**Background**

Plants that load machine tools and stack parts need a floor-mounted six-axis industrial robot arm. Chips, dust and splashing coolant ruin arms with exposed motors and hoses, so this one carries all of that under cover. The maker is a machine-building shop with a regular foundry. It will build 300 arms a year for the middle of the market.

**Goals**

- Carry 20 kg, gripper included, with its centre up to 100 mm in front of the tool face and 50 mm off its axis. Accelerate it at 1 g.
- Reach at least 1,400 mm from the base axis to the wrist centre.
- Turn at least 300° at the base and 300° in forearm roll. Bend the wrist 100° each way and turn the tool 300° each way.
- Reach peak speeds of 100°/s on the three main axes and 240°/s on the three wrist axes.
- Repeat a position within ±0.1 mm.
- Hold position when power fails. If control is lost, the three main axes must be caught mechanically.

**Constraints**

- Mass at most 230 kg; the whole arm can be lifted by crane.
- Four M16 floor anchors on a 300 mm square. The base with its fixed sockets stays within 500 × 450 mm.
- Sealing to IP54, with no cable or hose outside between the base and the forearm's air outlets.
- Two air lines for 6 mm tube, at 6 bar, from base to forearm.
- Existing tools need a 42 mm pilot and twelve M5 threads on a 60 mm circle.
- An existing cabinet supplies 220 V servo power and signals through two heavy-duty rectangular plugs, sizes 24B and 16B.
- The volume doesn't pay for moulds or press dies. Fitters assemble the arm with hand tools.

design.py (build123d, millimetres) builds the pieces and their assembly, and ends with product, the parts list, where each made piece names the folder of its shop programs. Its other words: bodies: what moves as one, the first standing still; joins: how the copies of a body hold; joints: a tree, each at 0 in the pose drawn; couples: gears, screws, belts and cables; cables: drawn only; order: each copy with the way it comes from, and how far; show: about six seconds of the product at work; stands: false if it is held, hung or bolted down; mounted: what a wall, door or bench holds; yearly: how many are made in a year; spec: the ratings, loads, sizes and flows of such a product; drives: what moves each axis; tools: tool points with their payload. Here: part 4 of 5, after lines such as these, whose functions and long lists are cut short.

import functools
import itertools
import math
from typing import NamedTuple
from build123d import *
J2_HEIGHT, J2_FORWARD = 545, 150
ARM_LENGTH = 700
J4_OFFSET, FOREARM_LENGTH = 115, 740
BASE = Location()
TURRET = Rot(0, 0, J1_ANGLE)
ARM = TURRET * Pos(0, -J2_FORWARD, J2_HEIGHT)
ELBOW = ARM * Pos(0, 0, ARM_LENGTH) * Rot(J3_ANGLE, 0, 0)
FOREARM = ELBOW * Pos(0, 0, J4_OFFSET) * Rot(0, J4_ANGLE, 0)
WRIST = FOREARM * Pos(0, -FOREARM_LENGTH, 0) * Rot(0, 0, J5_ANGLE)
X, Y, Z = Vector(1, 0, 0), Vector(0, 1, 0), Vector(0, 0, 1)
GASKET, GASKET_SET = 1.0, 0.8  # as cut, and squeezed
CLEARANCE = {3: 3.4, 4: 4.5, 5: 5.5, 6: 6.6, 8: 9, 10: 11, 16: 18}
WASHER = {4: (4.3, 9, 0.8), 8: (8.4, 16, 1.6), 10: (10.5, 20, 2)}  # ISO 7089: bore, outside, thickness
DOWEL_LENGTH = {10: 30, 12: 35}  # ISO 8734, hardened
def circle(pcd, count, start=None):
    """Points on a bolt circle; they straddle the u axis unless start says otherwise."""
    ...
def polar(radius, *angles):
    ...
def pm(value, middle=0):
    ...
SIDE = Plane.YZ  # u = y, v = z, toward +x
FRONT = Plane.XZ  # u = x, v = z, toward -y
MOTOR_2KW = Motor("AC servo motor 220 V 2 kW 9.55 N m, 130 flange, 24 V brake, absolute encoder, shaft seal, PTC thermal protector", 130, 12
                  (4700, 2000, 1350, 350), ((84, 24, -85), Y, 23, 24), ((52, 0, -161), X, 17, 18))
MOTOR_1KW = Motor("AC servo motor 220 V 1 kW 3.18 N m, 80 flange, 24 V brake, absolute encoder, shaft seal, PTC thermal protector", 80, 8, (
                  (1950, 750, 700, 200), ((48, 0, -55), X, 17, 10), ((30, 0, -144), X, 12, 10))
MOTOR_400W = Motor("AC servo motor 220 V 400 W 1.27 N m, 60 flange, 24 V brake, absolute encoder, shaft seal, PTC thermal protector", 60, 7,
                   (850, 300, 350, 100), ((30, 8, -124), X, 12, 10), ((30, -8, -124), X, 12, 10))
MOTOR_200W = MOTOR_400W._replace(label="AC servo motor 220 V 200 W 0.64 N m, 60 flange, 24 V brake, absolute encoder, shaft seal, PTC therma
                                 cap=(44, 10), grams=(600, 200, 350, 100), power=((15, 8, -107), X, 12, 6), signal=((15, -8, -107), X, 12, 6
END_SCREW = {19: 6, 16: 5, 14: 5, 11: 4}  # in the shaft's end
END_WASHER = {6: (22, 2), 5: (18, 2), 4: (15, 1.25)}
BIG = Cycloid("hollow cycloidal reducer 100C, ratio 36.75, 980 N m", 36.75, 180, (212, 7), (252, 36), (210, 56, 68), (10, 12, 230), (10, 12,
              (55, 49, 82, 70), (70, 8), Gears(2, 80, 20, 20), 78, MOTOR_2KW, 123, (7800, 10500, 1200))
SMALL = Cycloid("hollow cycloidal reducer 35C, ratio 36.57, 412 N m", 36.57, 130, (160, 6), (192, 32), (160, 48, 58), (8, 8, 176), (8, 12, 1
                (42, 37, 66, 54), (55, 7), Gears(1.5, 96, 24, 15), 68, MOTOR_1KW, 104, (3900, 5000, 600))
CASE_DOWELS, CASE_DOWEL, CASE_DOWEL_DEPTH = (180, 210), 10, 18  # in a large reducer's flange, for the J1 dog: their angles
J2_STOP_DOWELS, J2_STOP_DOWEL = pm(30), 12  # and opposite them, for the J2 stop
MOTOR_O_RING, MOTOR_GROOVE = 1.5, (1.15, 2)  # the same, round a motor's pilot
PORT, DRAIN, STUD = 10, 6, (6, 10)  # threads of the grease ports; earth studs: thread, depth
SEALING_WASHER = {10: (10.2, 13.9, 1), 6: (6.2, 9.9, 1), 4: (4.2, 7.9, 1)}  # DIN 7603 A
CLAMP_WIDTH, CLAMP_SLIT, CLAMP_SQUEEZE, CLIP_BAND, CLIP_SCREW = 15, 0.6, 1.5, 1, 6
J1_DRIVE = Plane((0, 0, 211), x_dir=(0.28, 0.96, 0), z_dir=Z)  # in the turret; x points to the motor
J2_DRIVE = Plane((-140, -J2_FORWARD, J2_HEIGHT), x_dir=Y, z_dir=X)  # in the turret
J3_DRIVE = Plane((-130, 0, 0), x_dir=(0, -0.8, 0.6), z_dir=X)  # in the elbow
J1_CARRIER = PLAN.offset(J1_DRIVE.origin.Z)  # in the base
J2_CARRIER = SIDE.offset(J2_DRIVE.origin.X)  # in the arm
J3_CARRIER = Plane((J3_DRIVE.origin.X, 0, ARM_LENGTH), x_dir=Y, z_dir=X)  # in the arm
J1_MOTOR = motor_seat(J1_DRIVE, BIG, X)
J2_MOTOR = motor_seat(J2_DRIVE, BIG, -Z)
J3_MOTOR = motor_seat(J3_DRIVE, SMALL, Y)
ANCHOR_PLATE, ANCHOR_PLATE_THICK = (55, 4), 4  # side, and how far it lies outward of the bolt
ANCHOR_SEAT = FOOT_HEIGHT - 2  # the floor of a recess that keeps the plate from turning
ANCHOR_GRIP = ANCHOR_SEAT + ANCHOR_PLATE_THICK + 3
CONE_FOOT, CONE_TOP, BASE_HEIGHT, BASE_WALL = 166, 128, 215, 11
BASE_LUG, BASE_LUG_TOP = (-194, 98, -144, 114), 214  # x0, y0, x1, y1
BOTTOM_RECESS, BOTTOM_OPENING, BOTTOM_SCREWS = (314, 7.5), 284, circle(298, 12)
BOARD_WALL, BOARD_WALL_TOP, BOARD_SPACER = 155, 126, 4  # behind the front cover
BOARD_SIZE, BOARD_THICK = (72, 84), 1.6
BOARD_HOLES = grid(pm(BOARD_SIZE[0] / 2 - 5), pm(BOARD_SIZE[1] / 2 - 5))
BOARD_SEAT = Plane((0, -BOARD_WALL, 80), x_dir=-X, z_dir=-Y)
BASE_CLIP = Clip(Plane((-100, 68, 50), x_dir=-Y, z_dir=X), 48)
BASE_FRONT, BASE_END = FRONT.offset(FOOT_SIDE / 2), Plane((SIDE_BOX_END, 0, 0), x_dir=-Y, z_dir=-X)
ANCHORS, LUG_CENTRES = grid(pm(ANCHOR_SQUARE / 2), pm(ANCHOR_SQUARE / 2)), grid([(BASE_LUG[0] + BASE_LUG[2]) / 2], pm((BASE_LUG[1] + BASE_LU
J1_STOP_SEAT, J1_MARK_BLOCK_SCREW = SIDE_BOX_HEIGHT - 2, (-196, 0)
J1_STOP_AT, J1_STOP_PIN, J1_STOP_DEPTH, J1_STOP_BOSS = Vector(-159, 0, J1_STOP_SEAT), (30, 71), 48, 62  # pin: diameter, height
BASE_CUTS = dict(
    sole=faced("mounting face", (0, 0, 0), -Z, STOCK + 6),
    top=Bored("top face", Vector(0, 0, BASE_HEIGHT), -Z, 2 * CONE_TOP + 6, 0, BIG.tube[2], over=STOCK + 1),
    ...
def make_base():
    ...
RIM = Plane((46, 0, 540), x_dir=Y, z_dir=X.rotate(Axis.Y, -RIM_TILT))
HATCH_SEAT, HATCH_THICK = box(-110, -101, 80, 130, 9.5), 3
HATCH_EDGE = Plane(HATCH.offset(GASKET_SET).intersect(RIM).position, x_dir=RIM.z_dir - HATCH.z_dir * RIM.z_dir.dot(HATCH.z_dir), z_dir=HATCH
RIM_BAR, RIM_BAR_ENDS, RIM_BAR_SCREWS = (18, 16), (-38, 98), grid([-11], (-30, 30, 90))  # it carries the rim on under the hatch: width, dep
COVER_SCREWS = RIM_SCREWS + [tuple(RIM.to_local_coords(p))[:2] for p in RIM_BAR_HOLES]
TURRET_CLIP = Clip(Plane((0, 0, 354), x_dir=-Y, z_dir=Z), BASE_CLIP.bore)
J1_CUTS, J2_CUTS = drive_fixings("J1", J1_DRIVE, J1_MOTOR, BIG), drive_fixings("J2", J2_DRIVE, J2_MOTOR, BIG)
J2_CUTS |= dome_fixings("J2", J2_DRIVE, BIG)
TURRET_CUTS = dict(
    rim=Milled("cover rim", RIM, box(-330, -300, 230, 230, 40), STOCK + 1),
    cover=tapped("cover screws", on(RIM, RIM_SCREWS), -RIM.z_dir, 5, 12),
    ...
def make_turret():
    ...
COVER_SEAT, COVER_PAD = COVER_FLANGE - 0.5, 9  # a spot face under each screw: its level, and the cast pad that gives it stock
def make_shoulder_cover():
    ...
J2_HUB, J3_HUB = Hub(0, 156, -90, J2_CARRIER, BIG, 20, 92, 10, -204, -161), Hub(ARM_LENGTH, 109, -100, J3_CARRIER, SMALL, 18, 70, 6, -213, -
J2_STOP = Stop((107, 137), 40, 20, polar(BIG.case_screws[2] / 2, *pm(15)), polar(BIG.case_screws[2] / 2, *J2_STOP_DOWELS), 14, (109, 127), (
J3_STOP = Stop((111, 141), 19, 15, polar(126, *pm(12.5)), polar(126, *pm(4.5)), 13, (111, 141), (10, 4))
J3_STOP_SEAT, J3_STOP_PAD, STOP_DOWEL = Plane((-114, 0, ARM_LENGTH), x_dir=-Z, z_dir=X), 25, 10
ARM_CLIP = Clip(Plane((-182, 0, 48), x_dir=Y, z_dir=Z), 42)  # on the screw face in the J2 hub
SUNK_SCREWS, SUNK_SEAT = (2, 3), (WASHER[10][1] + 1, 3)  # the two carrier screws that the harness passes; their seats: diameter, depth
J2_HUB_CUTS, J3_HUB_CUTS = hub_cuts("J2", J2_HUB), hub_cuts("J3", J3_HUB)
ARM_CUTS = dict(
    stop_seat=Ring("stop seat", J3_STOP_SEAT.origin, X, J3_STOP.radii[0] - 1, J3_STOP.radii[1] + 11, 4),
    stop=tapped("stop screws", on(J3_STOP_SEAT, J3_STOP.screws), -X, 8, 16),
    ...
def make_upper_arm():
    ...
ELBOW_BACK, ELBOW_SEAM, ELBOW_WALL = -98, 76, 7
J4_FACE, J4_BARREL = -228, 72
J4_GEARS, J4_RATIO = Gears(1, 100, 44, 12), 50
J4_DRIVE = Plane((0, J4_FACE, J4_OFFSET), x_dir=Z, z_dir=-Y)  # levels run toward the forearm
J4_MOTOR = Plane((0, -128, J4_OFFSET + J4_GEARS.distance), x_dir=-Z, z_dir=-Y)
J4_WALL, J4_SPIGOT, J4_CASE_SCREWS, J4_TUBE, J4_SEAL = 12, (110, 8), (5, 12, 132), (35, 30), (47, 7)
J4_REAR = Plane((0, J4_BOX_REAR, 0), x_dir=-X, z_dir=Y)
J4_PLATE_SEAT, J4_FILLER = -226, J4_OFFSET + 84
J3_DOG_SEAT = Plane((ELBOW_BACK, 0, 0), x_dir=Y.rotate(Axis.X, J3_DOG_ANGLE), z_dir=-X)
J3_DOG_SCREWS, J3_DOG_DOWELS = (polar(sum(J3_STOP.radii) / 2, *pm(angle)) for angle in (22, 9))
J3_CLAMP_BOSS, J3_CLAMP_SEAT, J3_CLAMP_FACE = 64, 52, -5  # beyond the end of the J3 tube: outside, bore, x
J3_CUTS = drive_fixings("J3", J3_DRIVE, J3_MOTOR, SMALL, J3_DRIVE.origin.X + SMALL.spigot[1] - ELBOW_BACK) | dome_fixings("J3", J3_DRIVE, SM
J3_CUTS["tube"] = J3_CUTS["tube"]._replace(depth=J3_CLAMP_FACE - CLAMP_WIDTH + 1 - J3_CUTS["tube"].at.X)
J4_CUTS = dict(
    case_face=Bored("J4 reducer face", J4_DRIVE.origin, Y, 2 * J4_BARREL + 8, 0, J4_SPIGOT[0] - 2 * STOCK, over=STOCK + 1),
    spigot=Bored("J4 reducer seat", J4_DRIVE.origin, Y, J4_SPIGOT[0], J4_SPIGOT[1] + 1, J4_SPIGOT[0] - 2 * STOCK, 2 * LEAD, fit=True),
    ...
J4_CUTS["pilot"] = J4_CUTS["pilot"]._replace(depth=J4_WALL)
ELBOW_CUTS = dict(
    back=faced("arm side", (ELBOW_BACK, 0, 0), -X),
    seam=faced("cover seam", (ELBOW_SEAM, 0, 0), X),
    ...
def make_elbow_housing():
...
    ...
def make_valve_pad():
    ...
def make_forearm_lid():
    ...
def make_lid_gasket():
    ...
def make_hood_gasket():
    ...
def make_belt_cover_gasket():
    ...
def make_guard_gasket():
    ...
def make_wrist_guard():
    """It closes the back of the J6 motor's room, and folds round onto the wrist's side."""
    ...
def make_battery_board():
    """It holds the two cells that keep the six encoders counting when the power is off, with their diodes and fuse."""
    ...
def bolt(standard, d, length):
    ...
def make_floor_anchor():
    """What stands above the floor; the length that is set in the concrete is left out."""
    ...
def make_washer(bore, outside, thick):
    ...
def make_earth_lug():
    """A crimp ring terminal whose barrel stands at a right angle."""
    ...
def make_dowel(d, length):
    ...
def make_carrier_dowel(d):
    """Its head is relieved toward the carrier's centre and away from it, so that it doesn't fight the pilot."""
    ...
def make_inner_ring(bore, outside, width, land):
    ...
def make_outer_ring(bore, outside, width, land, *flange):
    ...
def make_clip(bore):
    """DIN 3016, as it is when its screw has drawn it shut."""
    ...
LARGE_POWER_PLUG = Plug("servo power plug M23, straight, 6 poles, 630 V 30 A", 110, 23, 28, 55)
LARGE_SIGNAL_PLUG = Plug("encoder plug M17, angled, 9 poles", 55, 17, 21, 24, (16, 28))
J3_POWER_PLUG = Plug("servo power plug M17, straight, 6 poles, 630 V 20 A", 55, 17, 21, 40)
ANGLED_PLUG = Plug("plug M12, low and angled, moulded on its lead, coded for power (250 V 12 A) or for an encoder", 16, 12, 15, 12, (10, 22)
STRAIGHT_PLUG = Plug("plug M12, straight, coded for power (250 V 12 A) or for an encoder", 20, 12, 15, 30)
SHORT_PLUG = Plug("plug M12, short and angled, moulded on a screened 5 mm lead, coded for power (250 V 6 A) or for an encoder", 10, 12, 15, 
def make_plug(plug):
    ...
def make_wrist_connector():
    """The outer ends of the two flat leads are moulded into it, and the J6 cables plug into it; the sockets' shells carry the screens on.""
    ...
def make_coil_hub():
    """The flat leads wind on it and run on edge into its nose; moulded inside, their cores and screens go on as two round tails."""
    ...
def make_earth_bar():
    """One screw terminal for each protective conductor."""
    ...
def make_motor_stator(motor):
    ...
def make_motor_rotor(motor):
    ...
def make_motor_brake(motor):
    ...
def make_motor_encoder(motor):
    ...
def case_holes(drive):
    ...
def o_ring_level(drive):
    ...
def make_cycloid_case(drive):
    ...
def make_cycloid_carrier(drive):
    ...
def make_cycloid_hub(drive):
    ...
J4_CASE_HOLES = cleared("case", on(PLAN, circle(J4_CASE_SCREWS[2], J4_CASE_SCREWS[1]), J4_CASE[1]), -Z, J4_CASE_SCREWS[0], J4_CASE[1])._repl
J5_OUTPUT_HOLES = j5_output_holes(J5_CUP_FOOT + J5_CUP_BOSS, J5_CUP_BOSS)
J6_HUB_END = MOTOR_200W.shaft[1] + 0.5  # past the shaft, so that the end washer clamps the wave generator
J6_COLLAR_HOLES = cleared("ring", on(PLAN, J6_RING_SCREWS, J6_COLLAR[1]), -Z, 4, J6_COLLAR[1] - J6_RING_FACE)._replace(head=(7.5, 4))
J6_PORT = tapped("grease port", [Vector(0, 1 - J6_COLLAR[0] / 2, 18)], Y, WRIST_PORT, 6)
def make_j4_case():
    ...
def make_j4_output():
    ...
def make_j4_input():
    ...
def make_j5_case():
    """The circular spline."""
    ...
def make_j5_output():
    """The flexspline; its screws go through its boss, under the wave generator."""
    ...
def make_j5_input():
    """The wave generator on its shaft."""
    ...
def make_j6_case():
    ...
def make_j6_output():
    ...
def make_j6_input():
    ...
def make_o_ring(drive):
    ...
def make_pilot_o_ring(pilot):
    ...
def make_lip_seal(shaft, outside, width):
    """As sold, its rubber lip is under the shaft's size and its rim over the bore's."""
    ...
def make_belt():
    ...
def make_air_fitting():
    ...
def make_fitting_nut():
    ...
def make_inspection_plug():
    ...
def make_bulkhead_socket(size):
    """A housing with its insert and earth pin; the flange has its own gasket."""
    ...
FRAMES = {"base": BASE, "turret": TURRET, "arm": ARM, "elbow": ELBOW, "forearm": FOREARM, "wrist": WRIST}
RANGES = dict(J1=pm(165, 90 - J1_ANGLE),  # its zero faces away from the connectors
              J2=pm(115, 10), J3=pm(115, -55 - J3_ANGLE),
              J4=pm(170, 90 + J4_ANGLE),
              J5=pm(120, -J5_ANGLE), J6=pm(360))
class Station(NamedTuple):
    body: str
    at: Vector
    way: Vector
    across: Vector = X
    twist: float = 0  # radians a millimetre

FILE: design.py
def point(frame, at=(0, 0, 0)):
    return [round(v, 4) for v in (frame * Pos(at)).position]


def direction(frame, way):
    return [round(v, 7) for v in (frame * Pos(way)).position - frame.position]


def corner(body, *at):
    return body, Vector(point(FRAMES[body], at))


def laid(corners, radius, across=X):
    """Stations along a line whose corners are bent to the radius; across turns with it."""
    ways = [(b[1] - a[1]).normalized() for a, b in zip(corners, corners[1:])]
    stations = [Station(*corners[0], ways[0], across)]
    for (body, at), before, after in zip(corners[1:], ways, ways[1:]):
        angle = before.get_angle(after)
        reach = radius * math.tan(math.radians(angle / 2))
        if angle > 0.1:
            stations.append(Station(body, at - before * reach, before, across))
            across = across.rotate(Axis((0, 0, 0), before.cross(after)), angle)
        stations.append(Station(body, at + after * reach, after, across))
    return stations + [Station(*corners[-1], ways[-1], across)]


def twisted(stations, angle):
    """The same stations, rolled evenly by that angle from the first to the last."""
    along = list(itertools.accumulate(((b.at - a.at).length for a, b in zip(stations, stations[1:])), initial=0))
    rate = angle / along[-1]
    return [s._replace(across=s.across.rotate(Axis((0, 0, 0), s.way), rate * far), twist=math.radians(rate)) for s, far in zip(stations, along)]


def through(link, middle, way):
    """The two faces of a clamp."""
    return [corner(link, *(middle + way * side)) for side in pm(CLAMP_WIDTH / 2)]


def clipped(link):
    return through(link, CLIPS[link].plane.origin, CLIPS[link].plane.z_dir)


class Span(NamedTuple):
    """The harness from one clamp to the next."""

    serves: str  # it holds the leads that go to this link or further
    body: str
    corners: list
    radius: float
    clamp: list
    twist: float = 0


def strung(spans, start, across):
    """The stations of each span; its last two are the faces of its clamp."""
    trunk = {}
    for name, span in spans.items():
        stations = twisted(laid([start, *(corner(span.body, *at) for at in span.corners), span.clamp[0]], span.radius, across), span.twist)
        trunk[name] = [s for s in stations if (s.at - start[1]).length > CLAMP_WIDTH] + [stations[-1]._replace(at=span.clamp[1][1], twist=0)]
        start, across = span.clamp[1], stations[-1].across
    return trunk


# One bundle runs through the four hollow axes, and lies untwisted at the middle of each range. Its leads are torsion cables for 360 degrees a metre.
# From clamp to clamp the spans of J1 to J4 are 920, 755, 785 and 1115 long, and twist 180, 152, 146 and 152 degrees a metre at the ends of the ranges.
# These four spans lie greased in braided sleeves, which are left undrawn
CLIPS = dict(base=BASE_CLIP, turret=TURRET_CLIP, arm=ARM_CLIP, forearm=FOREARM_CLIP)
MID_RANGE, BUNDLE_ROLL = {joint: sum(ends) / 2 for joint, ends in RANGES.items()}, 120
SPANS = {
    "J1": Span("turret", "base", [(114, 68, 50), (112, -77, 85), (-56, -157, 6), (-114, 56, 74), (0, 0, 174)], 85, clipped("turret"), -MID_RANGE["J1"]),
    "J2": Span("arm", "turret", [(0, 0, 474), (222, 44, 442), (236, -J2_FORWARD, J2_HEIGHT)], 95, through("arm", X * (J2_CARRIER.origin.X + CLAMP_WIDTH / 2), -X), MID_RANGE["J2"]),
    "hub": Span("elbow", "arm", [(ARM_CLIP.plane.origin.X, 0, 0)], 39, clipped("arm")),
    "J3": Span("elbow", "arm", [(ARM_CLIP.plane.origin.X, 0, 550), (-200, 0, ARM_LENGTH)], 68, through("elbow", X * (J3_CLAMP_FACE - CLAMP_WIDTH / 2), X), -MID_RANGE["J3"]),
    "J4": Span("forearm", "elbow", [(13, 0, 0), (109, 42, 2), (145, -111, 1), (-14, -133, 43), (-15, -7, -99), (13, 77, 40), (0, -53, J4_OFFSET)], 68, clipped("forearm"), -MID_RANGE["J4"]),
}
FIRST_CLAMP = [Station(*face, X, Z.rotate(Axis.X, BUNDLE_ROLL)) for face in clipped("base")]
TRUNK = strung(SPANS, clipped("base")[1], FIRST_CLAMP[1].across)


# ---------------------------------------------------------------- where the pieces go
def mesh_turn(teeth):
    """A wheel shows a gap to its pinion."""
    return Rot(0, 0, 180 / teeth)


def facing(seat, drive):
    """A rotor's place, with a tooth of its pinion toward the wheel."""
    return Location(Plane(seat.origin, x_dir=-drive.x_dir, z_dir=seat.z_dir))


def lifted(frame, plane, by):
    return frame * Location(plane.offset(by))


AT_J1, AT_J2, AT_J3, AT_J4 = TURRET * Location(J1_DRIVE), TURRET * Location(J2_DRIVE), ELBOW * Location(J3_DRIVE), ELBOW * Location(J4_DRIVE)
J1_OUT, J2_OUT, J3_OUT = BASE * Location(J1_CARRIER), ARM * Location(J2_CARRIER), ARM * Location(J3_CARRIER)
J4_OUT, J6_OUT = FOREARM * Location(FRONT.offset(-J4_FACE)), WRIST * Location(FRONT.offset(-J6_MOTOR.origin.Y))
AT_J5, AT_J6 = FOREARM * Pos(J5_AXIS), WRIST * Location(J6_MOTOR)
J1_IN, J2_IN, J3_IN, J4_IN = AT_J1 * mesh_turn(BIG.gears.wheel), AT_J2 * mesh_turn(BIG.gears.wheel), AT_J3 * mesh_turn(SMALL.gears.wheel), AT_J4 * mesh_turn(J4_GEARS.wheel)
MOTORS = [TURRET * Location(J1_MOTOR), TURRET * Location(J2_MOTOR), ELBOW * Location(J3_MOTOR), ELBOW * Location(J4_MOTOR), FOREARM * Location(J5_MOTOR), AT_J6]
ROTORS = [TURRET * facing(J1_MOTOR, J1_DRIVE), TURRET * facing(J2_MOTOR, J2_DRIVE), ELBOW * facing(J3_MOTOR, J3_DRIVE), ELBOW * facing(J4_MOTOR, J4_DRIVE), MOTORS[4] * Rot(0, 0, -90), AT_J6]
AT_J4_GEAR = J4_IN * Pos(0, 0, J4_HUB_LEVEL) * Rot(180, 0, 0)
AT_J5_PULLEY = FOREARM * Pos(0, J5_Y, 0)
AT_SHOULDER_COVER, AT_ELBOW_COVER = lifted(TURRET, RIM, GASKET_SET), lifted(ELBOW, SIDE, ELBOW_SEAM + GASKET_SET)
AT_REAR_COVER, AT_BELT_COVER, AT_HATCH = lifted(ELBOW, J4_REAR, GASKET_SET), lifted(FOREARM, J5_COVER_SEAT, GASKET_SET), TURRET * Location(HATCH_EDGE)
AT_LID, AT_HOOD = lifted(FOREARM, FOREARM_BOTTOM, GASKET_SET), lifted(FOREARM, FOREARM_BOTTOM, LID_THICK + 2 * GASKET_SET)
AT_CONNECTORS, AT_FOREARM_PLATE = lifted(BASE, BASE_END, GASKET_SET), lifted(FOREARM, FOREARM_SIDE, GASKET_SET)
AT_BOARD, AT_BOTTOM = lifted(BASE, BOARD_SEAT, BOARD_SPACER), BASE * Pos(0, 0, BOTTOM_RECESS[1] - GASKET_SET) * Rot(180, 0, 0)
AT_EARTH_BAR, AT_WRIST_CONNECTOR = AT_CONNECTORS * Pos(*EARTH_BAR_AT) * Rot(0, 180, 0), lifted(FOREARM, FOREARM_BOTTOM, -CHANNEL_DEPTH)
AT_CLIPS = {link: FRAMES[link] * Location(clip.plane) for link, clip in CLIPS.items()}
AT_CLAMPS = {name: Location(Plane(s.at, x_dir=s.across, z_dir=s.way)) for name, (*_, s, _) in ({"base": FIRST_CLAMP} | TRUNK).items()}
AT_J1_MARK, AT_J1_DOG = BASE * Pos(0, 0, J1_STOP_SEAT), TURRET * Pos(0, 0, J1_DRIVE.origin.Z + BIG.flange[1] - J1_DOG_THICK)
AT_J2_STOP, AT_J3_STOP = AT_J2 * Pos(0, 0, BIG.flange[1]) * Rot(0, 180, 0), ARM * Location(J3_STOP_SEAT)
AT_J3_DOG, AT_J4_DOG = ELBOW * Location(J3_DOG_SEAT), J4_OUT * Location(J4_DOG_SEAT)
AT_J5_BUFFERS = [WRIST * Location(J5_SLOT_FLOOR) * end for end in (Rot(0, 0, J5_SLOT_HALF), Rot(0, 0, -J5_SLOT_HALF) * Pos(0, 0, J5_BUFFER_THICK) * Rot(180, 0, 0))]
AT_J2_CASE, AT_J4_TUBE = AT_J2 * Rot(0, 0, 180), J4_OUT * Pos(0, 0, J4_RING.outer[1][1]) * Rot(180, 0, 0)
AT_HUB_COVERS = [ARM * Location(Plane((hub.outside - GASKET_SET, 0, hub.height), x_dir=Y, z_dir=-X)) for hub in (J2_HUB, J3_HUB)]
SQUEEZE = (GASKET_SET - GASKET) / 2
UNDER = Pos(0, 0, SQUEEZE - GASKET_SET)  # from a cover to its gasket


class Screws(NamedTuple):
    size: str
    body: str
    places: list


def seats(frame, holes, grip=0):
    """Screws in those holes: their heads lie grip before the mouths, or on the floor of the counterbores."""
    sunk = holes.head[1] if holes.head else 0
    return [frame * Location(Plane(p + holes.way * (sunk - grip), z_dir=-holes.way)) for p in holes.points]


def spots(frame, points, level):
    return [frame * Pos(u, v, level) for u, v in points]


def motor_screws(place, motor):
    return [p * Rot(180, 0, 0) for p in spots(place, circle(motor.pcd, 4), -motor.flange)]


def buffers(place, stop):
    return [place * Rot(0, 0, stop.half), place * Rot(0, 0, -stop.half) * Pos(0, 0, stop.thick) * Rot(180, 0, 0)]


def halfway(places, size):
    """Dowels that stand half in each of two pieces."""
    return [p * Pos(0, 0, -DOWEL_LENGTH[size] / 2) for p in places]


def end_screw(place, motor):
    return [place * Pos(0, 0, motor.shaft[1] + 1 + END_WASHER[END_SCREW[motor.shaft[0]]][1])]


AT_STUDS = [p for link, cuts in zip(LINKS, (BASE_CUTS, J2_CUTS, ARM_CUTS, J3_CUTS, FOREARM_CUTS)) for p in seats(FRAMES[link], cuts["earth"])]
ON_LUGS = [stud * Pos(0, 0, LOCK_WASHER[2] + LUG_THICK) for stud in AT_STUDS]
AT_PORTS = seats(BASE, BASE_CUTS["port"]) + seats(TURRET, TURRET_CUTS["vent"]) + seats(TURRET, J2_CUTS["port"]) + seats(ELBOW, J3_CUTS["port"]) + seats(ELBOW, ELBOW_CUTS["drain"])
ON_PORTS = [port * Pos(0, 0, SEALING_WASHER[PORT][2]) for port in AT_PORTS]
AT_DRAINS = seats(ARM, J2_HUB_CUTS["drain"]) + seats(ARM, J3_HUB_CUTS["drain"])
AT_J2_WASHERS = [p * Pos(0, 0, -SUNK_SEAT[1] * (k in SUNK_SCREWS)) for k, p in enumerate(seats(ARM, J2_HUB_CUTS["screws"]))]
AT_FITTINGS = spots(AT_CONNECTORS, AIR_INLETS, 0) + spots(AT_FOREARM_PLATE, AIR_OUTLETS, 0)
AT_WRIST_PORTS = seats(AT_J5, J5_PORT) + seats(AT_J6, J6_PORT)
ON_WRIST_PORTS = [port * Pos(0, 0, SEALING_WASHER[WRIST_PORT][2]) for port in AT_WRIST_PORTS]
CASE_DOWEL_FLOOR = BIG.flange[1] + CASE_DOWEL_DEPTH
# Each large dowel: its place, its body, and the piece that it is pressed into
DOWELS = [*((p, "turret", "Large reducer case-1") for p in spots(AT_J1, polar(BIG.case_screws[2] / 2, *CASE_DOWELS), CASE_DOWEL_FLOOR - DOWEL_LENGTH[CASE_DOWEL])),
          *((p, "arm", "Upper arm-1") for p in halfway(spots(AT_J3_STOP, J3_STOP.dowels, 0), STOP_DOWEL)), *((p, "elbow", "Elbow housing-1") for p in halfway(spots(AT_J3_DOG, J3_DOG_DOWELS, 0), STOP_DOWEL))]


def plugged(frame, socket, turn=0):
    return frame * Location(Plane(socket[0], x_dir=Z, z_dir=socket[1])) * Rot(0, 0, turn)


# Each kind of plug, and for each copy its lead, its body and its place
PLUGS = {"Large power plug": (LARGE_POWER_PLUG, [("J1 power", "turret", plugged(MOTORS[0], MOTOR_2KW.power)), ("J2 power", "turret", plugged(MOTORS[1], MOTOR_2KW.power))]),
         "Large signal plug": (LARGE_SIGNAL_PLUG, [("J1 signal", "turret", plugged(MOTORS[0], MOTOR_2KW.signal, -80)), ("J2 signal", "turret", plugged(MOTORS[1], MOTOR_2KW.signal, -80))]),
         "J3 power plug": (J3_POWER_PLUG, [("J3 power", "elbow", plugged(MOTORS[2], MOTOR_1KW.power))]),
         "Angled plug": (ANGLED_PLUG, [("J3 signal", "elbow", plugged(MOTORS[2], MOTOR_1KW.signal, -90)),
                                       ("J4 power", "elbow", plugged(MOTORS[3], MOTOR_400W.power, 0)), ("J4 signal", "elbow", plugged(MOTORS[3], MOTOR_400W.signal, 0))]),
         "Straight plug": (STRAIGHT_PLUG, [("J5 power", "forearm", plugged(MOTORS[4], MOTOR_200W.power)), ("J5 signal", "forearm", plugged(MOTORS[4], MOTOR_200W.signal)),
                                           ("J6 power", "forearm", plugged(AT_WRIST_CONNECTOR, WRIST_SOCKETS[0])), ("J6 signal", "forearm", plugged(AT_WRIST_CONNECTOR, WRIST_SOCKETS[1]))]),
         "Short plug": (SHORT_PLUG, [("power tail", "wrist", plugged(AT_J6, MOTOR_200W.power, -60)), ("signal tail", "wrist", plugged(AT_J6, MOTOR_200W.signal, 60))])}


def case_screws(frame, drive, but=()):
    return [p for k, p in enumerate(seats(frame, case_holes(drive))) if k not in but]


# Cap screws are of class 12.9 and button screws of 10.9. All but the earth screws, those of the earth bar and of J6, and the grease plugs go in with medium thread locker, which also seals the open threads.
SCREWS = {
    "Base cover screw": Screws("ISO7380 M4x10", "base", seats(BASE, BASE_CUTS["cover"], GASKET_SET + BASE_COVER_THICK)),
    "Connector plate screw": Screws("ISO4762 M5x16", "base", seats(BASE, BASE_CUTS["connector"], GASKET_SET + CONNECTOR_PLATE_THICK)),
    "Socket screw": Screws("ISO4762 M4x10", "base", seats(AT_CONNECTORS, CONNECTOR_PLATE_CUTS["sockets"], 4)),
    "Earth bar screw": Screws("ISO4762 M4x16", "base", spots(AT_EARTH_BAR, EARTH_BAR_SCREWS, EARTH_BAR[2])),
    "Bottom plate screw": Screws("ISO7380 M4x10", "base", seats(BASE, BASE_CUTS["bottom_screws"], GASKET_SET + BOTTOM_THICK)),
    **{f"{link.title()} clip screw": Screws("ISO4762 M6x12", link, seats(FRAMES[link], clip.thread(), 2 * CLIP_BAND)) for link, clip in CLIPS.items()},
    "Earth screw": Screws("ISO4762 M6x10", "base", ON_LUGS[:1]),
    "Turret earth screw": Screws("ISO4762 M6x10", "turret", ON_LUGS[1:2]),
    "Arm earth screw": Screws("ISO4762 M6x10", "arm", ON_LUGS[2:3]),
    "Elbow earth screw": Screws("ISO4762 M6x10", "elbow", ON_LUGS[3:4]),
    "Forearm earth screw": Screws("ISO4762 M6x10", "forearm", ON_LUGS[4:]),
    "Board screw": Screws("ISO7380 M3x12", "base", spots(AT_BOARD, BOARD_HOLES, BOARD_THICK)),
    "Grease plug": Screws("ISO4762 M10x12", "base", ON_PORTS[:1]),
    "Turret grease plug": Screws("ISO4762 M10x12", "turret", ON_PORTS[1:3]),
    "Elbow grease plug": Screws("ISO4762 M10x12", "elbow", ON_PORTS[3:]),
    "Drain plug": Screws("ISO4762 M6x10", "arm", [p * Pos(0, 0, SEALING_WASHER[DRAIN][2]) for p in AT_DRAINS]),
    "Dust ring screw": Screws("ISO7380 M4x10", "base", seats(BASE * Pos(0, 0, BASE_HEIGHT), DUST_RING_HOLES)),
    "J1 block screw": Screws("ISO4762 M8x50", "base", seats(AT_J1_MARK, J1_MARK_CUTS["screw"])),
    "J1 mark screw": Screws("ISO4762 M5x10", "base", seats(AT_J1_MARK, J1_MARK_CUTS["mark"], 2)),
    "Lug cap screw": Screws("ISO7380 M5x12", "base", seats(BASE, BASE_CUTS["lugs"], 3)),
    "J1 carrier screw": Screws("ISO4762 M10x40", "base", seats(BASE, BASE_CUTS["screws"])),
    "J1 tube screw": Screws("ISO4762 M4x12", "base", seats(J1_OUT, tube_holes(BIG))),
    "J1 case screw": Screws("ISO4762 M10x30", "turret", case_screws(AT_J1, BIG, J1_DOG_PLACES)),
    "J1 gear screw": Screws("ISO4762 M6x22", "J1 input", seats(J1_IN * Pos(0, 0, BIG.gear_level), wheel_holes(BIG))),
    "J1 motor screw": Screws("ISO4762 M8x25", "turret", motor_screws(MOTORS[0], BIG.motor)),
    "J1 pinion screw": Screws("ISO4762 M6x16", "J1 rotor", end_screw(ROTORS[0], BIG.motor)),
    "J1 dog screw": Screws("ISO4762 M10x50", "turret", seats(AT_J1_DOG, J1_DOG_CUTS["screws"])),
    "J2 case screw": Screws("ISO4762 M10x30", "turret", case_screws(AT_J2_CASE, BIG, J2_STOP_PLACES)),
    "J2 stop screw": Screws("ISO7380 M10x60", "turret", seats(AT_J2_STOP, J2_STOP_CUTS["screws"])),
    "J2 gear screw": Screws("ISO4762 M6x22", "J2 input", seats(J2_IN * Pos(0, 0, BIG.gear_level), wheel_holes(BIG))),
    "J2 motor screw": Screws("ISO4762 M8x25", "turret", motor_screws(MOTORS[1], BIG.motor)),
    "J2 pinion screw": Screws("ISO4762 M6x16", "J2 rotor", end_screw(ROTORS[1], BIG.motor)),

    "Shoulder cover screw": Screws("ISO4762 M5x16", "turret", spots(AT_SHOULDER_COVER, COVER_SCREWS, COVER_SEAT)),
    "Hatch screw": Screws("ISO7380 M4x10", "turret", seats(TURRET, TURRET_CUTS["hatch_screws"], GASKET_SET + HATCH_THICK)),
    "Rim bar screw": Screws("ISO7380 M4x10", "turret", spots(AT_HATCH, RIM_BAR_SCREWS, HATCH_THICK)),
    "Sling screw": Screws("ISO4762 M12x20", "turret", seats(TURRET, TURRET_CUTS["sling"]) + seats(TURRET, TURRET_CUTS["rear_sling"])),
    "Transport screw": Screws("ISO4762 M6x22", "turret", seats(TURRET, TURRET_CUTS["lock"])),
    "J2 carrier screw": Screws("ISO4762 M10x40", "arm", [p * Pos(0, 0, WASHER[10][2]) for p in AT_J2_WASHERS]),
    "J2 tube screw": Screws("ISO4762 M4x12", "arm", seats(J2_OUT, tube_holes(BIG))),
    "J3 carrier screw": Screws("ISO4762 M8x35", "arm", seats(ARM, J3_HUB_CUTS["screws"], WASHER[8][2])),
    "J3 tube screw": Screws("ISO4762 M4x12", "arm", seats(J3_OUT, tube_holes(SMALL))),
    "Hub cover screw": Screws("ISO7380 M4x10", "arm", [p for cuts in (J2_HUB_CUTS, J3_HUB_CUTS) for p in seats(ARM, cuts["lid_screws"], GASKET_SET + HUB_COVER_THICK)]),
    "J3 stop screw": Screws("ISO4762 M8x20", "arm", seats(AT_J3_STOP, J3_STOP_CUTS["screws"])),
    "J3 case screw": Screws("ISO4762 M8x22", "elbow", case_screws(AT_J3, SMALL)),
    "J3 gear screw": Screws("ISO4762 M5x18", "J3 input", seats(J3_IN * Pos(0, 0, SMALL.gear_level), wheel_holes(SMALL))),
    "J3 motor screw": Screws("ISO4762 M6x18", "elbow", motor_screws(MOTORS[2], SMALL.motor)),
    "J3 pinion screw": Screws("ISO4762 M5x12", "J3 rotor", end_screw(ROTORS[2], SMALL.motor)),
    "J3 dog screw": Screws("ISO4762 M8x20", "elbow", seats(AT_J3_DOG, J3_DOG_CUTS["screws"])),
    "Elbow cover screw": Screws("ISO4762 M5x18", "elbow", seats(AT_ELBOW_COVER, ELBOW_COVER_CUTS["screws"])),
    "Rear cover screw": Screws("ISO4762 M4x16", "elbow", seats(AT_REAR_COVER, REAR_COVER_CUTS["screws"])),
    "Filler screw": Screws("ISO4762 M8x20", "elbow", seats(ELBOW, ELBOW_CUTS["filler"], FILLER_PLATE_THICK)),
    "J4 case screw": Screws("ISO4762 M5x40", "elbow", seats(AT_J4, J4_CASE_HOLES)),
    "J4 gear screw": Screws("ISO4762 M4x45", "J4 input", seats(AT_J4_GEAR, J4_GEAR_HOLES)),
    "J4 motor screw": Screws("ISO4762 M4x14", "elbow", motor_screws(MOTORS[3], MOTOR_400W)),
    "J4 pinion screw": Screws("ISO4762 M5x12", "J4 rotor", end_screw(ROTORS[3], MOTOR_400W)),
    "J4 output screw": Screws("ISO4762 M5x25", "forearm", seats(J4_OUT, J4_RING_CUTS["output"])),
    "J4 dog screw": Screws("ISO4762 M4x12", "forearm", seats(AT_J4_DOG, J4_DOG_HOLES)),
    "Forearm screw": Screws("ISO4762 M6x18", "forearm", seats(J4_OUT, J4_RING_CUTS["forearm"], FOREARM_FLANGE[0] - FOREARM_FLANGE[1])),
    "J5 case screw": Screws("ISO7380 M3x20", "forearm", seats(AT_J5, J5_CAP_HOLES)),
    "J5 motor screw": Screws("ISO4762 M4x12", "forearm", motor_screws(MOTORS[4], MOTOR_200W)),
    "J5 plate screw": Screws("ISO4762 M4x12", "forearm", seats(FOREARM, FOREARM_CUTS["plate"], J5_PLATE[2] + WASHER[4][2])),
    "Motor pulley screw": Screws("ISO7380 M4x16", "J5 rotor", [AT_J5_PULLEY * Pos(0, 0, PULLEY_TOP + PULLEY_FLANGE[1])]),
    "Reducer pulley screw": Screws("ISO7380 M4x10", "J5 input", [AT_J5 * Pos(0, 0, PULLEY_TOP + PULLEY_FLANGE[1])]),
    "Trunnion screw": Screws("ISO4762 M3x16", "wrist", seats(WRIST, TRUNNION_CUTS["screws"])),
    "Wrist connector screw": Screws("ISO7380 M3x8", "forearm", seats(FOREARM, FOREARM_CUTS["connector"], WRIST_CONNECTOR_FOOT)),
    "J5 mark screw": Screws("ISO7380 M3x6", "forearm", seats(FOREARM, FOREARM_CUTS["tab"], FOREARM_TAB_SIZE[2])),
    "Belt cover screw": Screws("ISO7380 M3x10", "forearm", seats(FOREARM, FOREARM_CUTS["cover"], GASKET_SET + J5_COVER_FLANGE)),
    "Lid screw": Screws("ISO7380 M4x10", "forearm", seats(FOREARM, FOREARM_CUTS["lid"], GASKET_SET + LID_THICK)),
    "Hood screw": Screws("ISO4762 M4x20", "forearm", seats(AT_HOOD, HOOD_CUTS["screws"])),
    "Forearm plate screw": Screws("ISO7380 M4x10", "forearm", seats(FOREARM, FOREARM_CUTS["plate_screws"], GASKET_SET + FOREARM_PLATE_THICK)),
    "Pad screw": Screws("ISO7380 M4x10", "forearm", seats(FOREARM, FOREARM_CUTS["pads"], PAD_SIZE[2])),
    "J5 output screw": Screws("ISO4762 M5x22", "wrist", seats(WRIST, J5_OUTPUT_HOLES["screws"])),
    "J5 grease plug": Screws("ISO4762 M4x5", "forearm", ON_WRIST_PORTS[:1]),
    "J6 grease plug": Screws("ISO4762 M4x5", "wrist", ON_WRIST_PORTS[1:]),
    "Coil hub screw": Screws("ISO4762 M3x10", "wrist", seats(WRIST, COIL_HUB_HOLES)),
    "J6 collar screw": Screws("ISO4762 M4x20", "wrist", seats(AT_J6, J6_COLLAR_HOLES)),
    "J6 motor screw": Screws("ISO4762 M4x14", "wrist", motor_screws(AT_J6, MOTOR_200W)),
    "J6 end screw": Screws("ISO7380 M4x10", "J6 rotor", [AT_J6 * Pos(0, 0, J6_HUB_END + END_WASHER[4][1])]),
    "J6 case screw": Screws("ISO4762 M4x40", "wrist", seats(WRIST, WRIST_CUTS["screws"], J6_COLLAR[1])),
    "Guard screw": Screws("ISO4762 M8x10", "wrist", seats(WRIST, WRIST_CUTS["guard"], GUARD_THICK)),
    "Guard rear screw": Screws("ISO7380 M3x8", "wrist", seats(WRIST, WRIST_CUTS["rear_screws"], GASKET_SET + GUARD_THICK)),
    "Tool flange screw": Screws("ISO4762 M4x25", "flange", seats(J6_OUT, TOOL_FLANGE_CUTS["output"])),
}
make_screw = functools.cache(bolt)


def screws(name):
    standard, size = SCREWS[name].size.split()
    screw = make_screw(standard, *map(int, size[1:].split("x")))
    return [place * screw for place in SCREWS[name].places]


def copies(piece, places):
    return [place * piece for place in places]


def plugs(name):
    plug, leads = PLUGS[name]
    return copies(make_plug(plug), [place for _, _, place in leads])


if __name__ == "__main__":
    assembly = Compound(children=[
        BASE * make_base(),  # Base-1
        TURRET * make_turret(),  # Turret-1
        AT_SHOULDER_COVER * make_shoulder_cover(),  # Shoulder cover-1
        ARM * make_upper_arm(),  # Upper arm-1
        ELBOW * make_elbow_housing(),  # Elbow housing-1
        AT_ELBOW_COVER * make_elbow_cover(),  # Elbow cover-1
        AT_REAR_COVER * make_rear_cover(),  # Rear cover-1
        FOREARM * make_forearm(),  # Forearm-1
        AT_BELT_COVER * make_belt_cover(),  # Belt cover-1
        AT_HOOD * make_cable_hood(),  # Cable hood-1
        WRIST * make_wrist_body(),  # Wrist body-1
        J6_OUT * make_tool_flange(),  # Tool flange-1
        *copies(make_anchor_plate(), [Pos(x, y, ANCHOR_SEAT) * Rot(0, 0, math.degrees(math.atan2(y, x)) - 45) for x, y in ANCHORS]),  # Anchor plate
        *copies(make_washer(17, 30, 3), spots(BASE, ANCHORS, ANCHOR_SEAT + ANCHOR_PLATE_THICK)),  # Anchor washer
        *copies(make_floor_anchor(), spots(BASE, ANCHORS, ANCHOR_GRIP)),  # Floor anchor
        lifted(BASE, BASE_FRONT, GASKET_SET) * make_base_cover(),  # Base cover-1
        lifted(BASE, BASE_FRONT, SQUEEZE) * make_base_cover_gasket(),  # Base cover gasket-1
        AT_CONNECTORS * make_connector_plate(),  # Connector plate-1
        lifted(BASE, BASE_END, SQUEEZE) * make_connector_gasket(),  # Connector gasket-1
        AT_BOTTOM * make_bottom_plate(),  # Bottom plate-1
        AT_BOTTOM * UNDER * make_bottom_gasket(),  # Bottom gasket-1
        AT_CONNECTORS * Pos(*POWER_SOCKET.centre, CONNECTOR_PLATE_THICK) * make_bulkhead_socket(POWER_SOCKET),  # Power socket-1
        AT_CONNECTORS * Pos(*SIGNAL_SOCKET.centre, CONNECTOR_PLATE_THICK) * make_bulkhead_socket(SIGNAL_SOCKET),  # Signal socket-1
        AT_EARTH_BAR * make_earth_bar(),  # Earth bar-1
        *copies(make_air_fitting(), spots(AT_CONNECTORS, AIR_INLETS, CONNECTOR_PLATE_THICK) + spots(AT_FOREARM_PLATE, AIR_OUTLETS, FOREARM_PLATE_THICK)),  # Air fitting
        *copies(make_washer(BOARD_HOLE, 6, BOARD_SPACER), spots(AT_BOARD, BOARD_HOLES, -BOARD_SPACER)),  # Board spacer
        AT_BOARD * make_battery_board(),  # Battery board-1
        *copies(make_fitting_nut(), [p * Pos(0, 0, -AIR_NUT[1]) for p in AT_FITTINGS]),  # Fitting nut
        *copies(make_washer(*LOCK_WASHER), AT_STUDS),  # Earth lock washer
        *copies(make_earth_lug(), [p * Pos(0, 0, LOCK_WASHER[2]) for p in AT_STUDS]),  # Earth lug
        *copies(make_washer(*SEALING_WASHER[PORT]), AT_PORTS),  # Sealing washer
        *copies(make_washer(*SEALING_WASHER[DRAIN]), AT_DRAINS),  # Drain washer
        *copies(make_washer(*WASHER[10]), AT_J2_WASHERS),  # J2 carrier washer
        *copies(make_washer(*WASHER[8]), seats(ARM, J3_HUB_CUTS["screws"])),  # J3 carrier washer
        *copies(make_dowel(10, DOWEL_LENGTH[10]), [place for place, _, _ in DOWELS]),  # Large dowel
        *copies(make_dowel(J2_STOP_DOWEL, DOWEL_LENGTH[J2_STOP_DOWEL]), spots(AT_J2_CASE, J2_STOP.dowels, CASE_DOWEL_FLOOR - DOWEL_LENGTH[J2_STOP_DOWEL])),  # J2 stop dowel
        *copies(make_carrier_dowel(BIG.carrier_screws[0]), [p * Pos(BIG.dowel[0]) * Rot(180, 0, 0) for p in (J1_OUT, J2_OUT)]),  # Large carrier dowel
        J3_OUT * Pos(SMALL.dowel[0]) * Rot(180, 0, 0) * make_carrier_dowel(SMALL.carrier_screws[0]),  # J3 carrier dowel-1
        *copies(make_pilot_o_ring(MOTOR_2KW.pilot[0]), [p * Pos(0, 0, MOTOR_GROOVE[0] / 2) for p in MOTORS[:2]]),  # Large motor O-ring
        MOTORS[2] * Pos(0, 0, MOTOR_GROOVE[0] / 2) * make_pilot_o_ring(MOTOR_1KW.pilot[0]),  # J3 motor O-ring-1
        MOTORS[3] * Pos(0, 0, MOTOR_GROOVE[0] / 2) * make_pilot_o_ring(MOTOR_400W.pilot[0]),  # J4 motor O-ring-1
        AT_J6 * Pos(0, 0, MOTOR_GROOVE[0] / 2) * make_pilot_o_ring(MOTOR_200W.pilot[0]),  # J6 motor O-ring-1
        AT_J6 * Pos(0, 0, J6_RING_FACE - MOTOR_GROOVE[0] / 2) * make_pilot_o_ring(J6_SPIGOT),  # J6 O-ring-1
        *copies(make_washer(*SEALING_WASHER[WRIST_PORT]), AT_WRIST_PORTS),  # Small sealing washer
        *copies(make_cable_clamp(), [AT_CLAMPS["base"], AT_CLAMPS["J1"]]),  # Cable clamp
        AT_CLAMPS["J2"] * make_arm_cable_clamp(),  # Arm cable clamp-1
        AT_CLAMPS["hub"] * make_hub_cable_clamp(),  # Hub cable clamp-1
        AT_CLAMPS["J3"] * make_elbow_cable_clamp(),  # Elbow cable clamp-1
        AT_CLAMPS["J4"] * make_forearm_cable_clamp(),  # Forearm cable clamp-1
        *copies(make_clip(BASE_CLIP.bore), [AT_CLIPS["base"], AT_CLIPS["turret"]]),  # Large clip
        AT_CLIPS["arm"] * make_clip(ARM_CLIP.bore),  # Arm clip-1
        AT_CLIPS["forearm"] * make_clip(FOREARM_CLIP.bore),  # Forearm clip-1
        *copies(make_large_tube_bush(), [J1_OUT * Pos(0, 0, BIG.motor_level), J2_OUT * Pos(0, 0, BIG.motor_level), J1_OUT * Rot(180, 0, 0)]),  # Large tube bush
        *copies(make_j3_tube_bush(), [J3_OUT * Pos(0, 0, SMALL.motor_level), J3_OUT * Rot(180, 0, 0)]),  # J3 tube bush
        *copies(make_j4_tube_bush(), [AT_J4_TUBE * Pos(0, 0, J4_TUBE_LENGTH), AT_J4_TUBE * Rot(180, 0, 0)]),  # J4 tube bush
        *plugs("Large power plug"),  # Large power plug
        *plugs("Large signal plug"),  # Large signal plug
        *plugs("J3 power plug"),  # J3 power plug
        *plugs("Angled plug"),  # Angled plug
        *plugs("Straight plug"),  # Straight plug
        *plugs("Short plug"),  # Short plug
        AT_WRIST_CONNECTOR * make_wrist_connector(),  # Wrist connector-1
        WRIST * make_coil_hub(),  # Coil hub-1
        BASE * Pos(0, 0, BASE_HEIGHT) * make_dust_ring(),  # Dust ring-1
        BASE * Pos(J1_STOP_AT) * make_j1_stop(),  # J1 stop-1
        BASE * Pos(J1_STOP_AT) * make_washer(*J1_BUFFER),  # J1 buffer-1
        AT_J1_MARK * make_j1_mark_block(),  # J1 mark block-1
        lifted(AT_J1_MARK, FRONT, J1_MARK_HALF) * Pos(*J1_MARK_SCREW) * make_j1_mark_plate(),  # J1 mark plate-1
        *copies(make_lug_cap(), spots(BASE, LUG_CENTRES, BASE_LUG_TOP)),  # Lug cap
        AT_J1_DOG * make_j1_dog(),  # J1 dog-1
        AT_J2_STOP * make_j2_stop(),  # J2 stop-1
        *copies(make_j2_buffer(), buffers(AT_J2_STOP, J2_STOP)),  # J2 buffer
        *copies(make_cycloid_case(BIG), [AT_J1, AT_J2_CASE]),  # Large reducer case
        *copies(make_cycloid_carrier(BIG), [J1_OUT, J2_OUT]),  # Large reducer carrier
        *copies(make_cycloid_hub(BIG), [J1_IN, J2_IN]),  # Large reducer input
        *copies(make_o_ring(BIG), [p * Pos(0, 0, o_ring_level(BIG)) for p in (AT_J1, AT_J2)]),  # Large O-ring
        *copies(make_large_centre_gear(), [p * Pos(0, 0, BIG.gear_level) for p in (J1_IN, J2_IN)]),  # Large centre gear
        *copies(make_large_cable_tube(), [J1_OUT, J2_OUT]),  # Large cable tube
        *copies(make_lip_seal(BIG.tube[0], *BIG.seal), [p * Pos(0, 0, BIG.roof) for p in (AT_J1, AT_J2)]),  # Large tube seal
        *copies(make_motor_stator(MOTOR_2KW), MOTORS[:2]),  # Large motor stator
        *copies(make_motor_rotor(MOTOR_2KW), ROTORS[:2]),  # Large motor rotor
        *copies(make_motor_brake(MOTOR_2KW), MOTORS[:2]),  # Large motor brake
        *copies(make_motor_encoder(MOTOR_2KW), MOTORS[:2]),  # Large motor encoder
        *copies(make_large_pinion(), ROTORS[:2]),  # Large pinion
        *copies(make_washer(CLEARANCE[6], *END_WASHER[6]), [p * Pos(0, 0, MOTOR_2KW.shaft[1] + 1) for p in ROTORS[:2]]),  # Large end washer
        AT_HATCH * make_hatch(),  # Hatch-1
        AT_HATCH * UNDER * make_hatch_gasket(),  # Hatch gasket-1
        AT_HATCH * make_rim_bar(),  # Rim bar-1
        lifted(TURRET, RIM, SQUEEZE) * make_shoulder_gasket(),  # Shoulder gasket-1
        AT_HUB_COVERS[0] * make_j2_hub_cover(),  # J2 hub cover-1
        AT_HUB_COVERS[1] * make_j3_hub_cover(),  # J3 hub cover-1
        AT_HUB_COVERS[0] * UNDER * make_j2_hub_gasket(),  # J2 hub gasket-1
        AT_HUB_COVERS[1] * UNDER * make_j3_hub_gasket(),  # J3 hub gasket-1
        AT_J3_STOP * make_j3_stop(),  # J3 stop-1
        *copies(make_j3_buffer(), buffers(AT_J3_STOP, J3_STOP)),  # J3 buffer
        AT_J3_DOG * make_j3_dog(),  # J3 dog-1
        AT_J3 * make_cycloid_case(SMALL),  # J3 reducer case-1
        J3_OUT * make_cycloid_carrier(SMALL),  # J3 reducer carrier-1
        J3_IN * make_cycloid_hub(SMALL),  # J3 reducer input-1
        AT_J3 * Pos(0, 0, o_ring_level(SMALL)) * make_o_ring(SMALL),  # J3 O-ring-1
        J3_IN * Pos(0, 0, SMALL.gear_level) * make_small_centre_gear(),  # J3 centre gear-1
        J3_OUT * make_j3_cable_tube(),  # J3 cable tube-1
        AT_J3 * Pos(0, 0, SMALL.roof) * make_lip_seal(SMALL.tube[0], *SMALL.seal),  # J3 tube seal-1
        MOTORS[2] * make_motor_stator(MOTOR_1KW),  # J3 motor stator-1
        ROTORS[2] * make_motor_rotor(MOTOR_1KW),  # J3 motor rotor-1
        MOTORS[2] * make_motor_brake(MOTOR_1KW),  # J3 motor brake-1
        MOTORS[2] * make_motor_encoder(MOTOR_1KW),  # J3 motor encoder-1
        ROTORS[2] * make_j3_pinion(),  # J3 pinion-1
        *copies(make_washer(CLEARANCE[5], *END_WASHER[5]), [ROTORS[k] * Pos(0, 0, m.shaft[1] + 1) for k, m in ((2, MOTOR_1KW), (3, MOTOR_400W))]),  # Small end washer
        lifted(ELBOW, SIDE, ELBOW_SEAM + SQUEEZE) * make_elbow_gasket(),  # Elbow gasket-1
        AT_REAR_COVER * UNDER * make_rear_gasket(),  # Rear gasket-1
        lifted(ELBOW, FRONT, -J4_PLATE_SEAT) * Pos(0, J4_FILLER) * make_filler_plate(),  # Filler plate-1
        AT_J4 * make_j4_case(),  # J4 reducer case-1
        J4_OUT * make_j4_output(),  # J4 reducer output-1
        J4_IN * make_j4_input(),  # J4 reducer input-1
        AT_J4_GEAR * make_j4_gear(),  # J4 gear-1
        ROTORS[3] * make_j4_pinion(),  # J4 pinion-1

        ELBOW * Location(Plane(J4_CUTS["seal"].at, z_dir=Y)) * make_lip_seal(J4_TUBE[0], *J4_SEAL),  # J4 tube seal-1
        AT_J4_TUBE * make_j4_cable_tube(),  # J4 cable tube-1
        J4_OUT * make_j4_ring(),  # J4 ring-1
        AT_J4_DOG * make_j4_dog(),  # J4 dog-1
        J4_OUT * Pos(J4_RING_CUTS["dowel"].points[0] - Z * 10) * make_dowel(6, 16),  # Forearm dowel-1
        MOTORS[3] * make_motor_stator(MOTOR_400W),  # J4 motor stator-1
        ROTORS[3] * make_motor_rotor(MOTOR_400W),  # J4 motor rotor-1
        MOTORS[3] * make_motor_brake(MOTOR_400W),  # J4 motor brake-1
        MOTORS[3] * make_motor_encoder(MOTOR_400W),  # J4 motor encoder-1
        *copies(make_motor_stator(MOTOR_200W), MOTORS[4:]),  # Wrist motor stator
        *copies(make_motor_rotor(MOTOR_200W), ROTORS[4:]),  # Wrist motor rotor
        *copies(make_motor_brake(MOTOR_200W), MOTORS[4:]),  # Wrist motor brake
        *copies(make_motor_encoder(MOTOR_200W), MOTORS[4:]),  # Wrist motor encoder
        FOREARM * Pos(J5_MOTOR.origin) * make_j5_motor_plate(),  # J5 motor plate-1
        *copies(make_washer(*WASHER[4]), seats(FOREARM, FOREARM_CUTS["plate"], J5_PLATE[2])),  # J5 plate washer
        AT_J5_PULLEY * make_motor_pulley(),  # Motor pulley-1
        AT_J5 * make_reducer_pulley(),  # Reducer pulley-1
        *copies(make_pulley_flange(), [p * Pos(0, 0, PULLEY_TOP) for p in (AT_J5_PULLEY, AT_J5)]),  # Pulley flange
        AT_J5 * Pos(0, 0, PULLEY_TOP - BELT_WIDTH - 0.5) * make_belt(),  # J5 belt-1
        AT_J5 * make_j5_case(),  # J5 reducer case-1
        WRIST * make_j5_output(),  # J5 reducer output-1
        AT_J5 * make_j5_input(),  # J5 reducer input-1
        AT_J5 * make_j5_support(),  # J5 support-1
        *copies(make_j5_buffer(), AT_J5_BUFFERS),  # J5 buffer
        WRIST * make_j5_hub(),  # J5 hub-1
        WRIST * Pos(*J5_DOWEL_AT, J5_CUP_FOOT + J5_CUP_BOSS - J5_DOWEL[1]) * make_dowel(*J5_DOWEL),  # J5 dowel-1
        AT_J5 * make_j5_cap(),  # J5 cap-1
        AT_J5 * Pos(0, 0, J5_CAP_TOP - J5_SEAL[2]) * make_lip_seal(*J5_SEAL),  # J5 seal-1
        WRIST * make_trunnion(),  # Trunnion-1
        WRIST * Pos(0, 0, TRUNNION_SHOULDER) * make_wrist_shim(),  # Wrist shim-1
        WRIST * Pos(0, 0, J5_LOWER_LEVEL) * make_inner_ring(*J5_BEARING),  # Bearing inner ring-1
        AT_J5 * Pos(0, 0, J5_LOWER_LEVEL) * make_outer_ring(*J5_BEARING, J5_BEARING_FLANGE),  # Bearing outer ring-1
        WRIST * Pos(0, 0, J5_UPPER_LEVEL) * make_inner_ring(*J5_BEARING),  # Upper bearing inner ring-1
        AT_J5 * Pos(0, 0, J5_UPPER_LEVEL) * make_outer_ring(*J5_BEARING),  # Upper bearing outer ring-1
        AT_J5 * Pos(0, 0, J5_HUB_BEARING_LEVEL) * make_inner_ring(*J5_HUB_BEARING),  # Hub bearing inner ring-1
        WRIST * Pos(0, 0, J5_HUB_BEARING_LEVEL) * make_outer_ring(*J5_HUB_BEARING),  # Hub bearing outer ring-1
        AT_J5 * Pos(0, 0, J5_CAP_BEARING_LEVEL) * make_inner_ring(*J5_CAP_BEARING),  # Cap bearing inner ring-1
        AT_J5 * Pos(0, 0, J5_CAP_BEARING_LEVEL) * make_outer_ring(*J5_CAP_BEARING),  # Cap bearing outer ring-1
        FOREARM * Location(FOREARM_SIDE) * Pos(*FOREARM_TAB) * make_j5_mark_plate(),  # J5 mark plate-1
        AT_LID * make_forearm_lid(),  # Forearm lid-1
        AT_LID * UNDER * make_lid_gasket(),  # Lid gasket-1
        AT_HOOD * UNDER * make_hood_gasket(),  # Hood gasket-1
        AT_BELT_COVER * UNDER * make_belt_cover_gasket(),  # Belt cover gasket-1
        AT_FOREARM_PLATE * make_forearm_plate(),  # Forearm plate-1
        lifted(FOREARM, FOREARM_SIDE, SQUEEZE) * make_forearm_gasket(),  # Forearm gasket-1
        *copies(make_valve_pad(), spots(FOREARM * Location(FOREARM_SIDE), PAD_CENTRES, 0)),  # Valve pad
        FOREARM * Pos(INSPECTION_PLUG) * make_inspection_plug(),  # Inspection plug-1
        AT_J6 * make_j6_motor_ring(),  # J6 motor ring-1
        AT_J6 * make_j6_case(),  # J6 reducer case-1
        J6_OUT * make_j6_output(),  # J6 reducer output-1
        AT_J6 * make_j6_input(),  # J6 reducer input-1
        J6_OUT * Pos(*J6_DOWEL, J6_OUTPUT[1] + FLANGE_DOWEL_DEPTH - FLANGE_DOWEL[1]) * make_dowel(*FLANGE_DOWEL),  # Flange dowel-1
        AT_J6 * Pos(0, 0, J6_HUB_END) * make_washer(CLEARANCE[4], *END_WASHER[4]),  # J6 end washer-1
        WRIST * make_wrist_guard(),  # Wrist guard-1
        lifted(WRIST, WRIST_END, SQUEEZE) * make_guard_gasket(),  # Guard gasket-1
        *screws("Base cover screw"),  # Base cover screw
        *screws("Connector plate screw"),  # Connector plate screw
        *screws("Socket screw"),  # Socket screw
        *screws("Earth bar screw"),  # Earth bar screw
        *screws("Bottom plate screw"),  # Bottom plate screw
        *screws("Base clip screw"),  # Base clip screw
        *screws("Turret clip screw"),  # Turret clip screw
        *screws("Arm clip screw"),  # Arm clip screw
        *screws("Forearm clip screw"),  # Forearm clip screw
        *screws("Earth screw"),  # Earth screw
        *screws("Turret earth screw"),  # Turret earth screw
        *screws("Arm earth screw"),  # Arm earth screw
        *screws("Elbow earth screw"),  # Elbow earth screw
        *screws("Forearm earth screw"),  # Forearm earth screw
        *screws("Board screw"),  # Board screw
        *screws("Grease plug"),  # Grease plug
        *screws("Turret grease plug"),  # Turret grease plug
        *screws("Elbow grease plug"),  # Elbow grease plug
        *screws("Drain plug"),  # Drain plug
        *screws("Dust ring screw"),  # Dust ring screw
        *screws("J1 block screw"),  # J1 block screw
        *screws("J1 mark screw"),  # J1 mark screw
        *screws("Lug cap screw"),  # Lug cap screw
        *screws("J1 carrier screw"),  # J1 carrier screw
        *screws("J1 tube screw"),  # J1 tube screw
        *screws("J1 case screw"),  # J1 case screw
        *screws("J1 gear screw"),  # J1 gear screw
        *screws("J1 motor screw"),  # J1 motor screw
        *screws("J1 pinion screw"),  # J1 pinion screw
        *screws("J1 dog screw"),  # J1 dog screw
        *screws("J2 case screw"),  # J2 case screw
        *screws("J2 stop screw"),  # J2 stop screw
        *screws("J2 gear screw"),  # J2 gear screw
        *screws("J2 motor screw"),  # J2 motor screw
        *screws("J2 pinion screw"),  # J2 pinion screw
        *screws("Shoulder cover screw"),  # Shoulder cover screw
        *screws("Hatch screw"),  # Hatch screw
        *screws("Rim bar screw"),  # Rim bar screw
        *screws("Sling screw"),  # Sling screw
        *screws("Transport screw"),  # Transport screw
        *screws("J2 carrier screw"),  # J2 carrier screw
        *screws("J2 tube screw"),  # J2 tube screw
        *screws("J3 carrier screw"),  # J3 carrier screw
        *screws("J3 tube screw"),  # J3 tube screw
        *screws("Hub cover screw"),  # Hub cover screw
        *screws("J3 stop screw"),  # J3 stop screw
        *screws("J3 case screw"),  # J3 case screw
        *screws("J3 gear screw"),  # J3 gear screw
        *screws("J3 motor screw"),  # J3 motor screw
        *screws("J3 pinion screw"),  # J3 pinion screw
        *screws("J3 dog screw"),  # J3 dog screw
        *screws("Elbow cover screw"),  # Elbow cover screw
        *screws("Rear cover screw"),  # Rear cover screw
        *screws("Filler screw"),  # Filler screw
        *screws("J4 case screw"),  # J4 case screw
        *screws("J4 gear screw"),  # J4 gear screw
        *screws("J4 motor screw"),  # J4 motor screw
        *screws("J4 pinion screw"),  # J4 pinion screw
        *screws("J4 output screw"),  # J4 output screw
        *screws("J4 dog screw"),  # J4 dog screw
        *screws("Forearm screw"),  # Forearm screw
        *screws("J5 case screw"),  # J5 case screw
        *screws("J5 motor screw"),  # J5 motor screw
        *screws("J5 plate screw"),  # J5 plate screw
        *screws("Motor pulley screw"),  # Motor pulley screw
        *screws("Reducer pulley screw"),  # Reducer pulley screw
        *screws("Trunnion screw"),  # Trunnion screw
        *screws("Wrist connector screw"),  # Wrist connector screw
        *screws("J5 mark screw"),  # J5 mark screw
        *screws("Belt cover screw"),  # Belt cover screw
        *screws("Lid screw"),  # Lid screw
        *screws("Hood screw"),  # Hood screw
        *screws("Forearm plate screw"),  # Forearm plate screw
        *screws("Pad screw"),  # Pad screw
        *screws("J5 output screw"),  # J5 output screw
        *screws("J5 grease plug"),  # J5 grease plug
        *screws("J6 grease plug"),  # J6 grease plug
        *screws("Coil hub screw"),  # Coil hub screw
        *screws("J6 collar screw"),  # J6 collar screw
        *screws("J6 motor screw"),  # J6 motor screw
        *screws("J6 end screw"),  # J6 end screw
        *screws("J6 case screw"),  # J6 case screw
        *screws("Guard screw"),  # Guard screw
        *screws("Guard rear screw"),  # Guard rear screw
        *screws("Tool flange screw"),  # Tool flange screw
    ])


# ---------------------------------------------------------------- the product
YELLOW, ALLOY = "#e6cd1f paint", "aluminium A356"
GEAR_STEEL, RUBBER = "case-hardening steel 16MnCr5", "rubber NBR"
MADE = {
    "Base": ("cast iron", YELLOW), "Turret": (ALLOY, YELLOW), "Shoulder cover": (ALLOY, YELLOW), "Upper arm": (ALLOY, YELLOW), "Elbow housing": (ALLOY, YELLOW),
    "Elbow cover": (ALLOY, YELLOW), "Rear cover": (ALLOY, YELLOW), "Forearm": (ALLOY, YELLOW), "Wrist body": (ALLOY, YELLOW),
    "Belt cover": (ALLOY, "aluminium"), "Cable hood": (ALLOY, "aluminium"),
    "Large centre gear": (GEAR_STEEL, "steel"), "J3 centre gear": (GEAR_STEEL, "steel"), "J4 gear": (GEAR_STEEL, "steel"),
    "Large pinion": (GEAR_STEEL, "steel"), "J3 pinion": (GEAR_STEEL, "steel"), "J4 pinion": (GEAR_STEEL, "steel"),
    "Large cable tube": ("steel C45", "steel"), "J3 cable tube": ("steel C45", "steel"), "J4 cable tube": ("steel C45", "steel"),
    "Motor pulley": ("aluminium 7075-T6", "aluminium"), "Reducer pulley": ("aluminium 7075-T6", "aluminium"), "Pulley flange": ("stainless steel 304", "stainless steel"),
    "J5 motor plate": ("mild steel S235", "zinc steel"), "Trunnion": ("steel C45", "blackened steel"), "J4 ring": ("steel C45", "blackened steel"),
    "J6 motor ring": ("steel C45", "nickel"), "Tool flange": ("steel C45", "nickel"), "Dust ring": ("acetal (POM)", "black plastic"),
    "J1 stop": ("structural steel S355", "blackened steel"), "J1 dog": ("alloy steel 42CrMo4", "blackened steel"), "J3 stop": ("steel C45", "blackened steel"),
    "J3 dog": ("steel C45", "blackened steel"), "J4 dog": ("steel C45", "blackened steel"),
    "Base cover": ("steel DC01", "black paint"), "Connector plate": ("mild steel S235", "zinc steel"), "Anchor plate": ("mild steel S235", "blackened steel"),
    "Lug cap": ("mild steel S235", "blackened steel"), "J1 mark plate": ("steel DC01", "zinc steel"), "Filler plate": ("aluminium 5052-H32", "aluminium"),
    "Hatch": ("aluminium 5052-H32", YELLOW), "J2 hub cover": ("aluminium 5052-H32", YELLOW), "J3 hub cover": ("aluminium 5052-H32", YELLOW),
    "Forearm plate": ("mild steel S235", "#33322c paint"), "Valve pad": ("aluminium 5052-H32", "aluminium"), "Forearm lid": ("steel DC01", "black paint"),
    "Wrist guard": ("steel DC01", "#85887a paint"), "Battery board": ("FR4", "green plastic"),
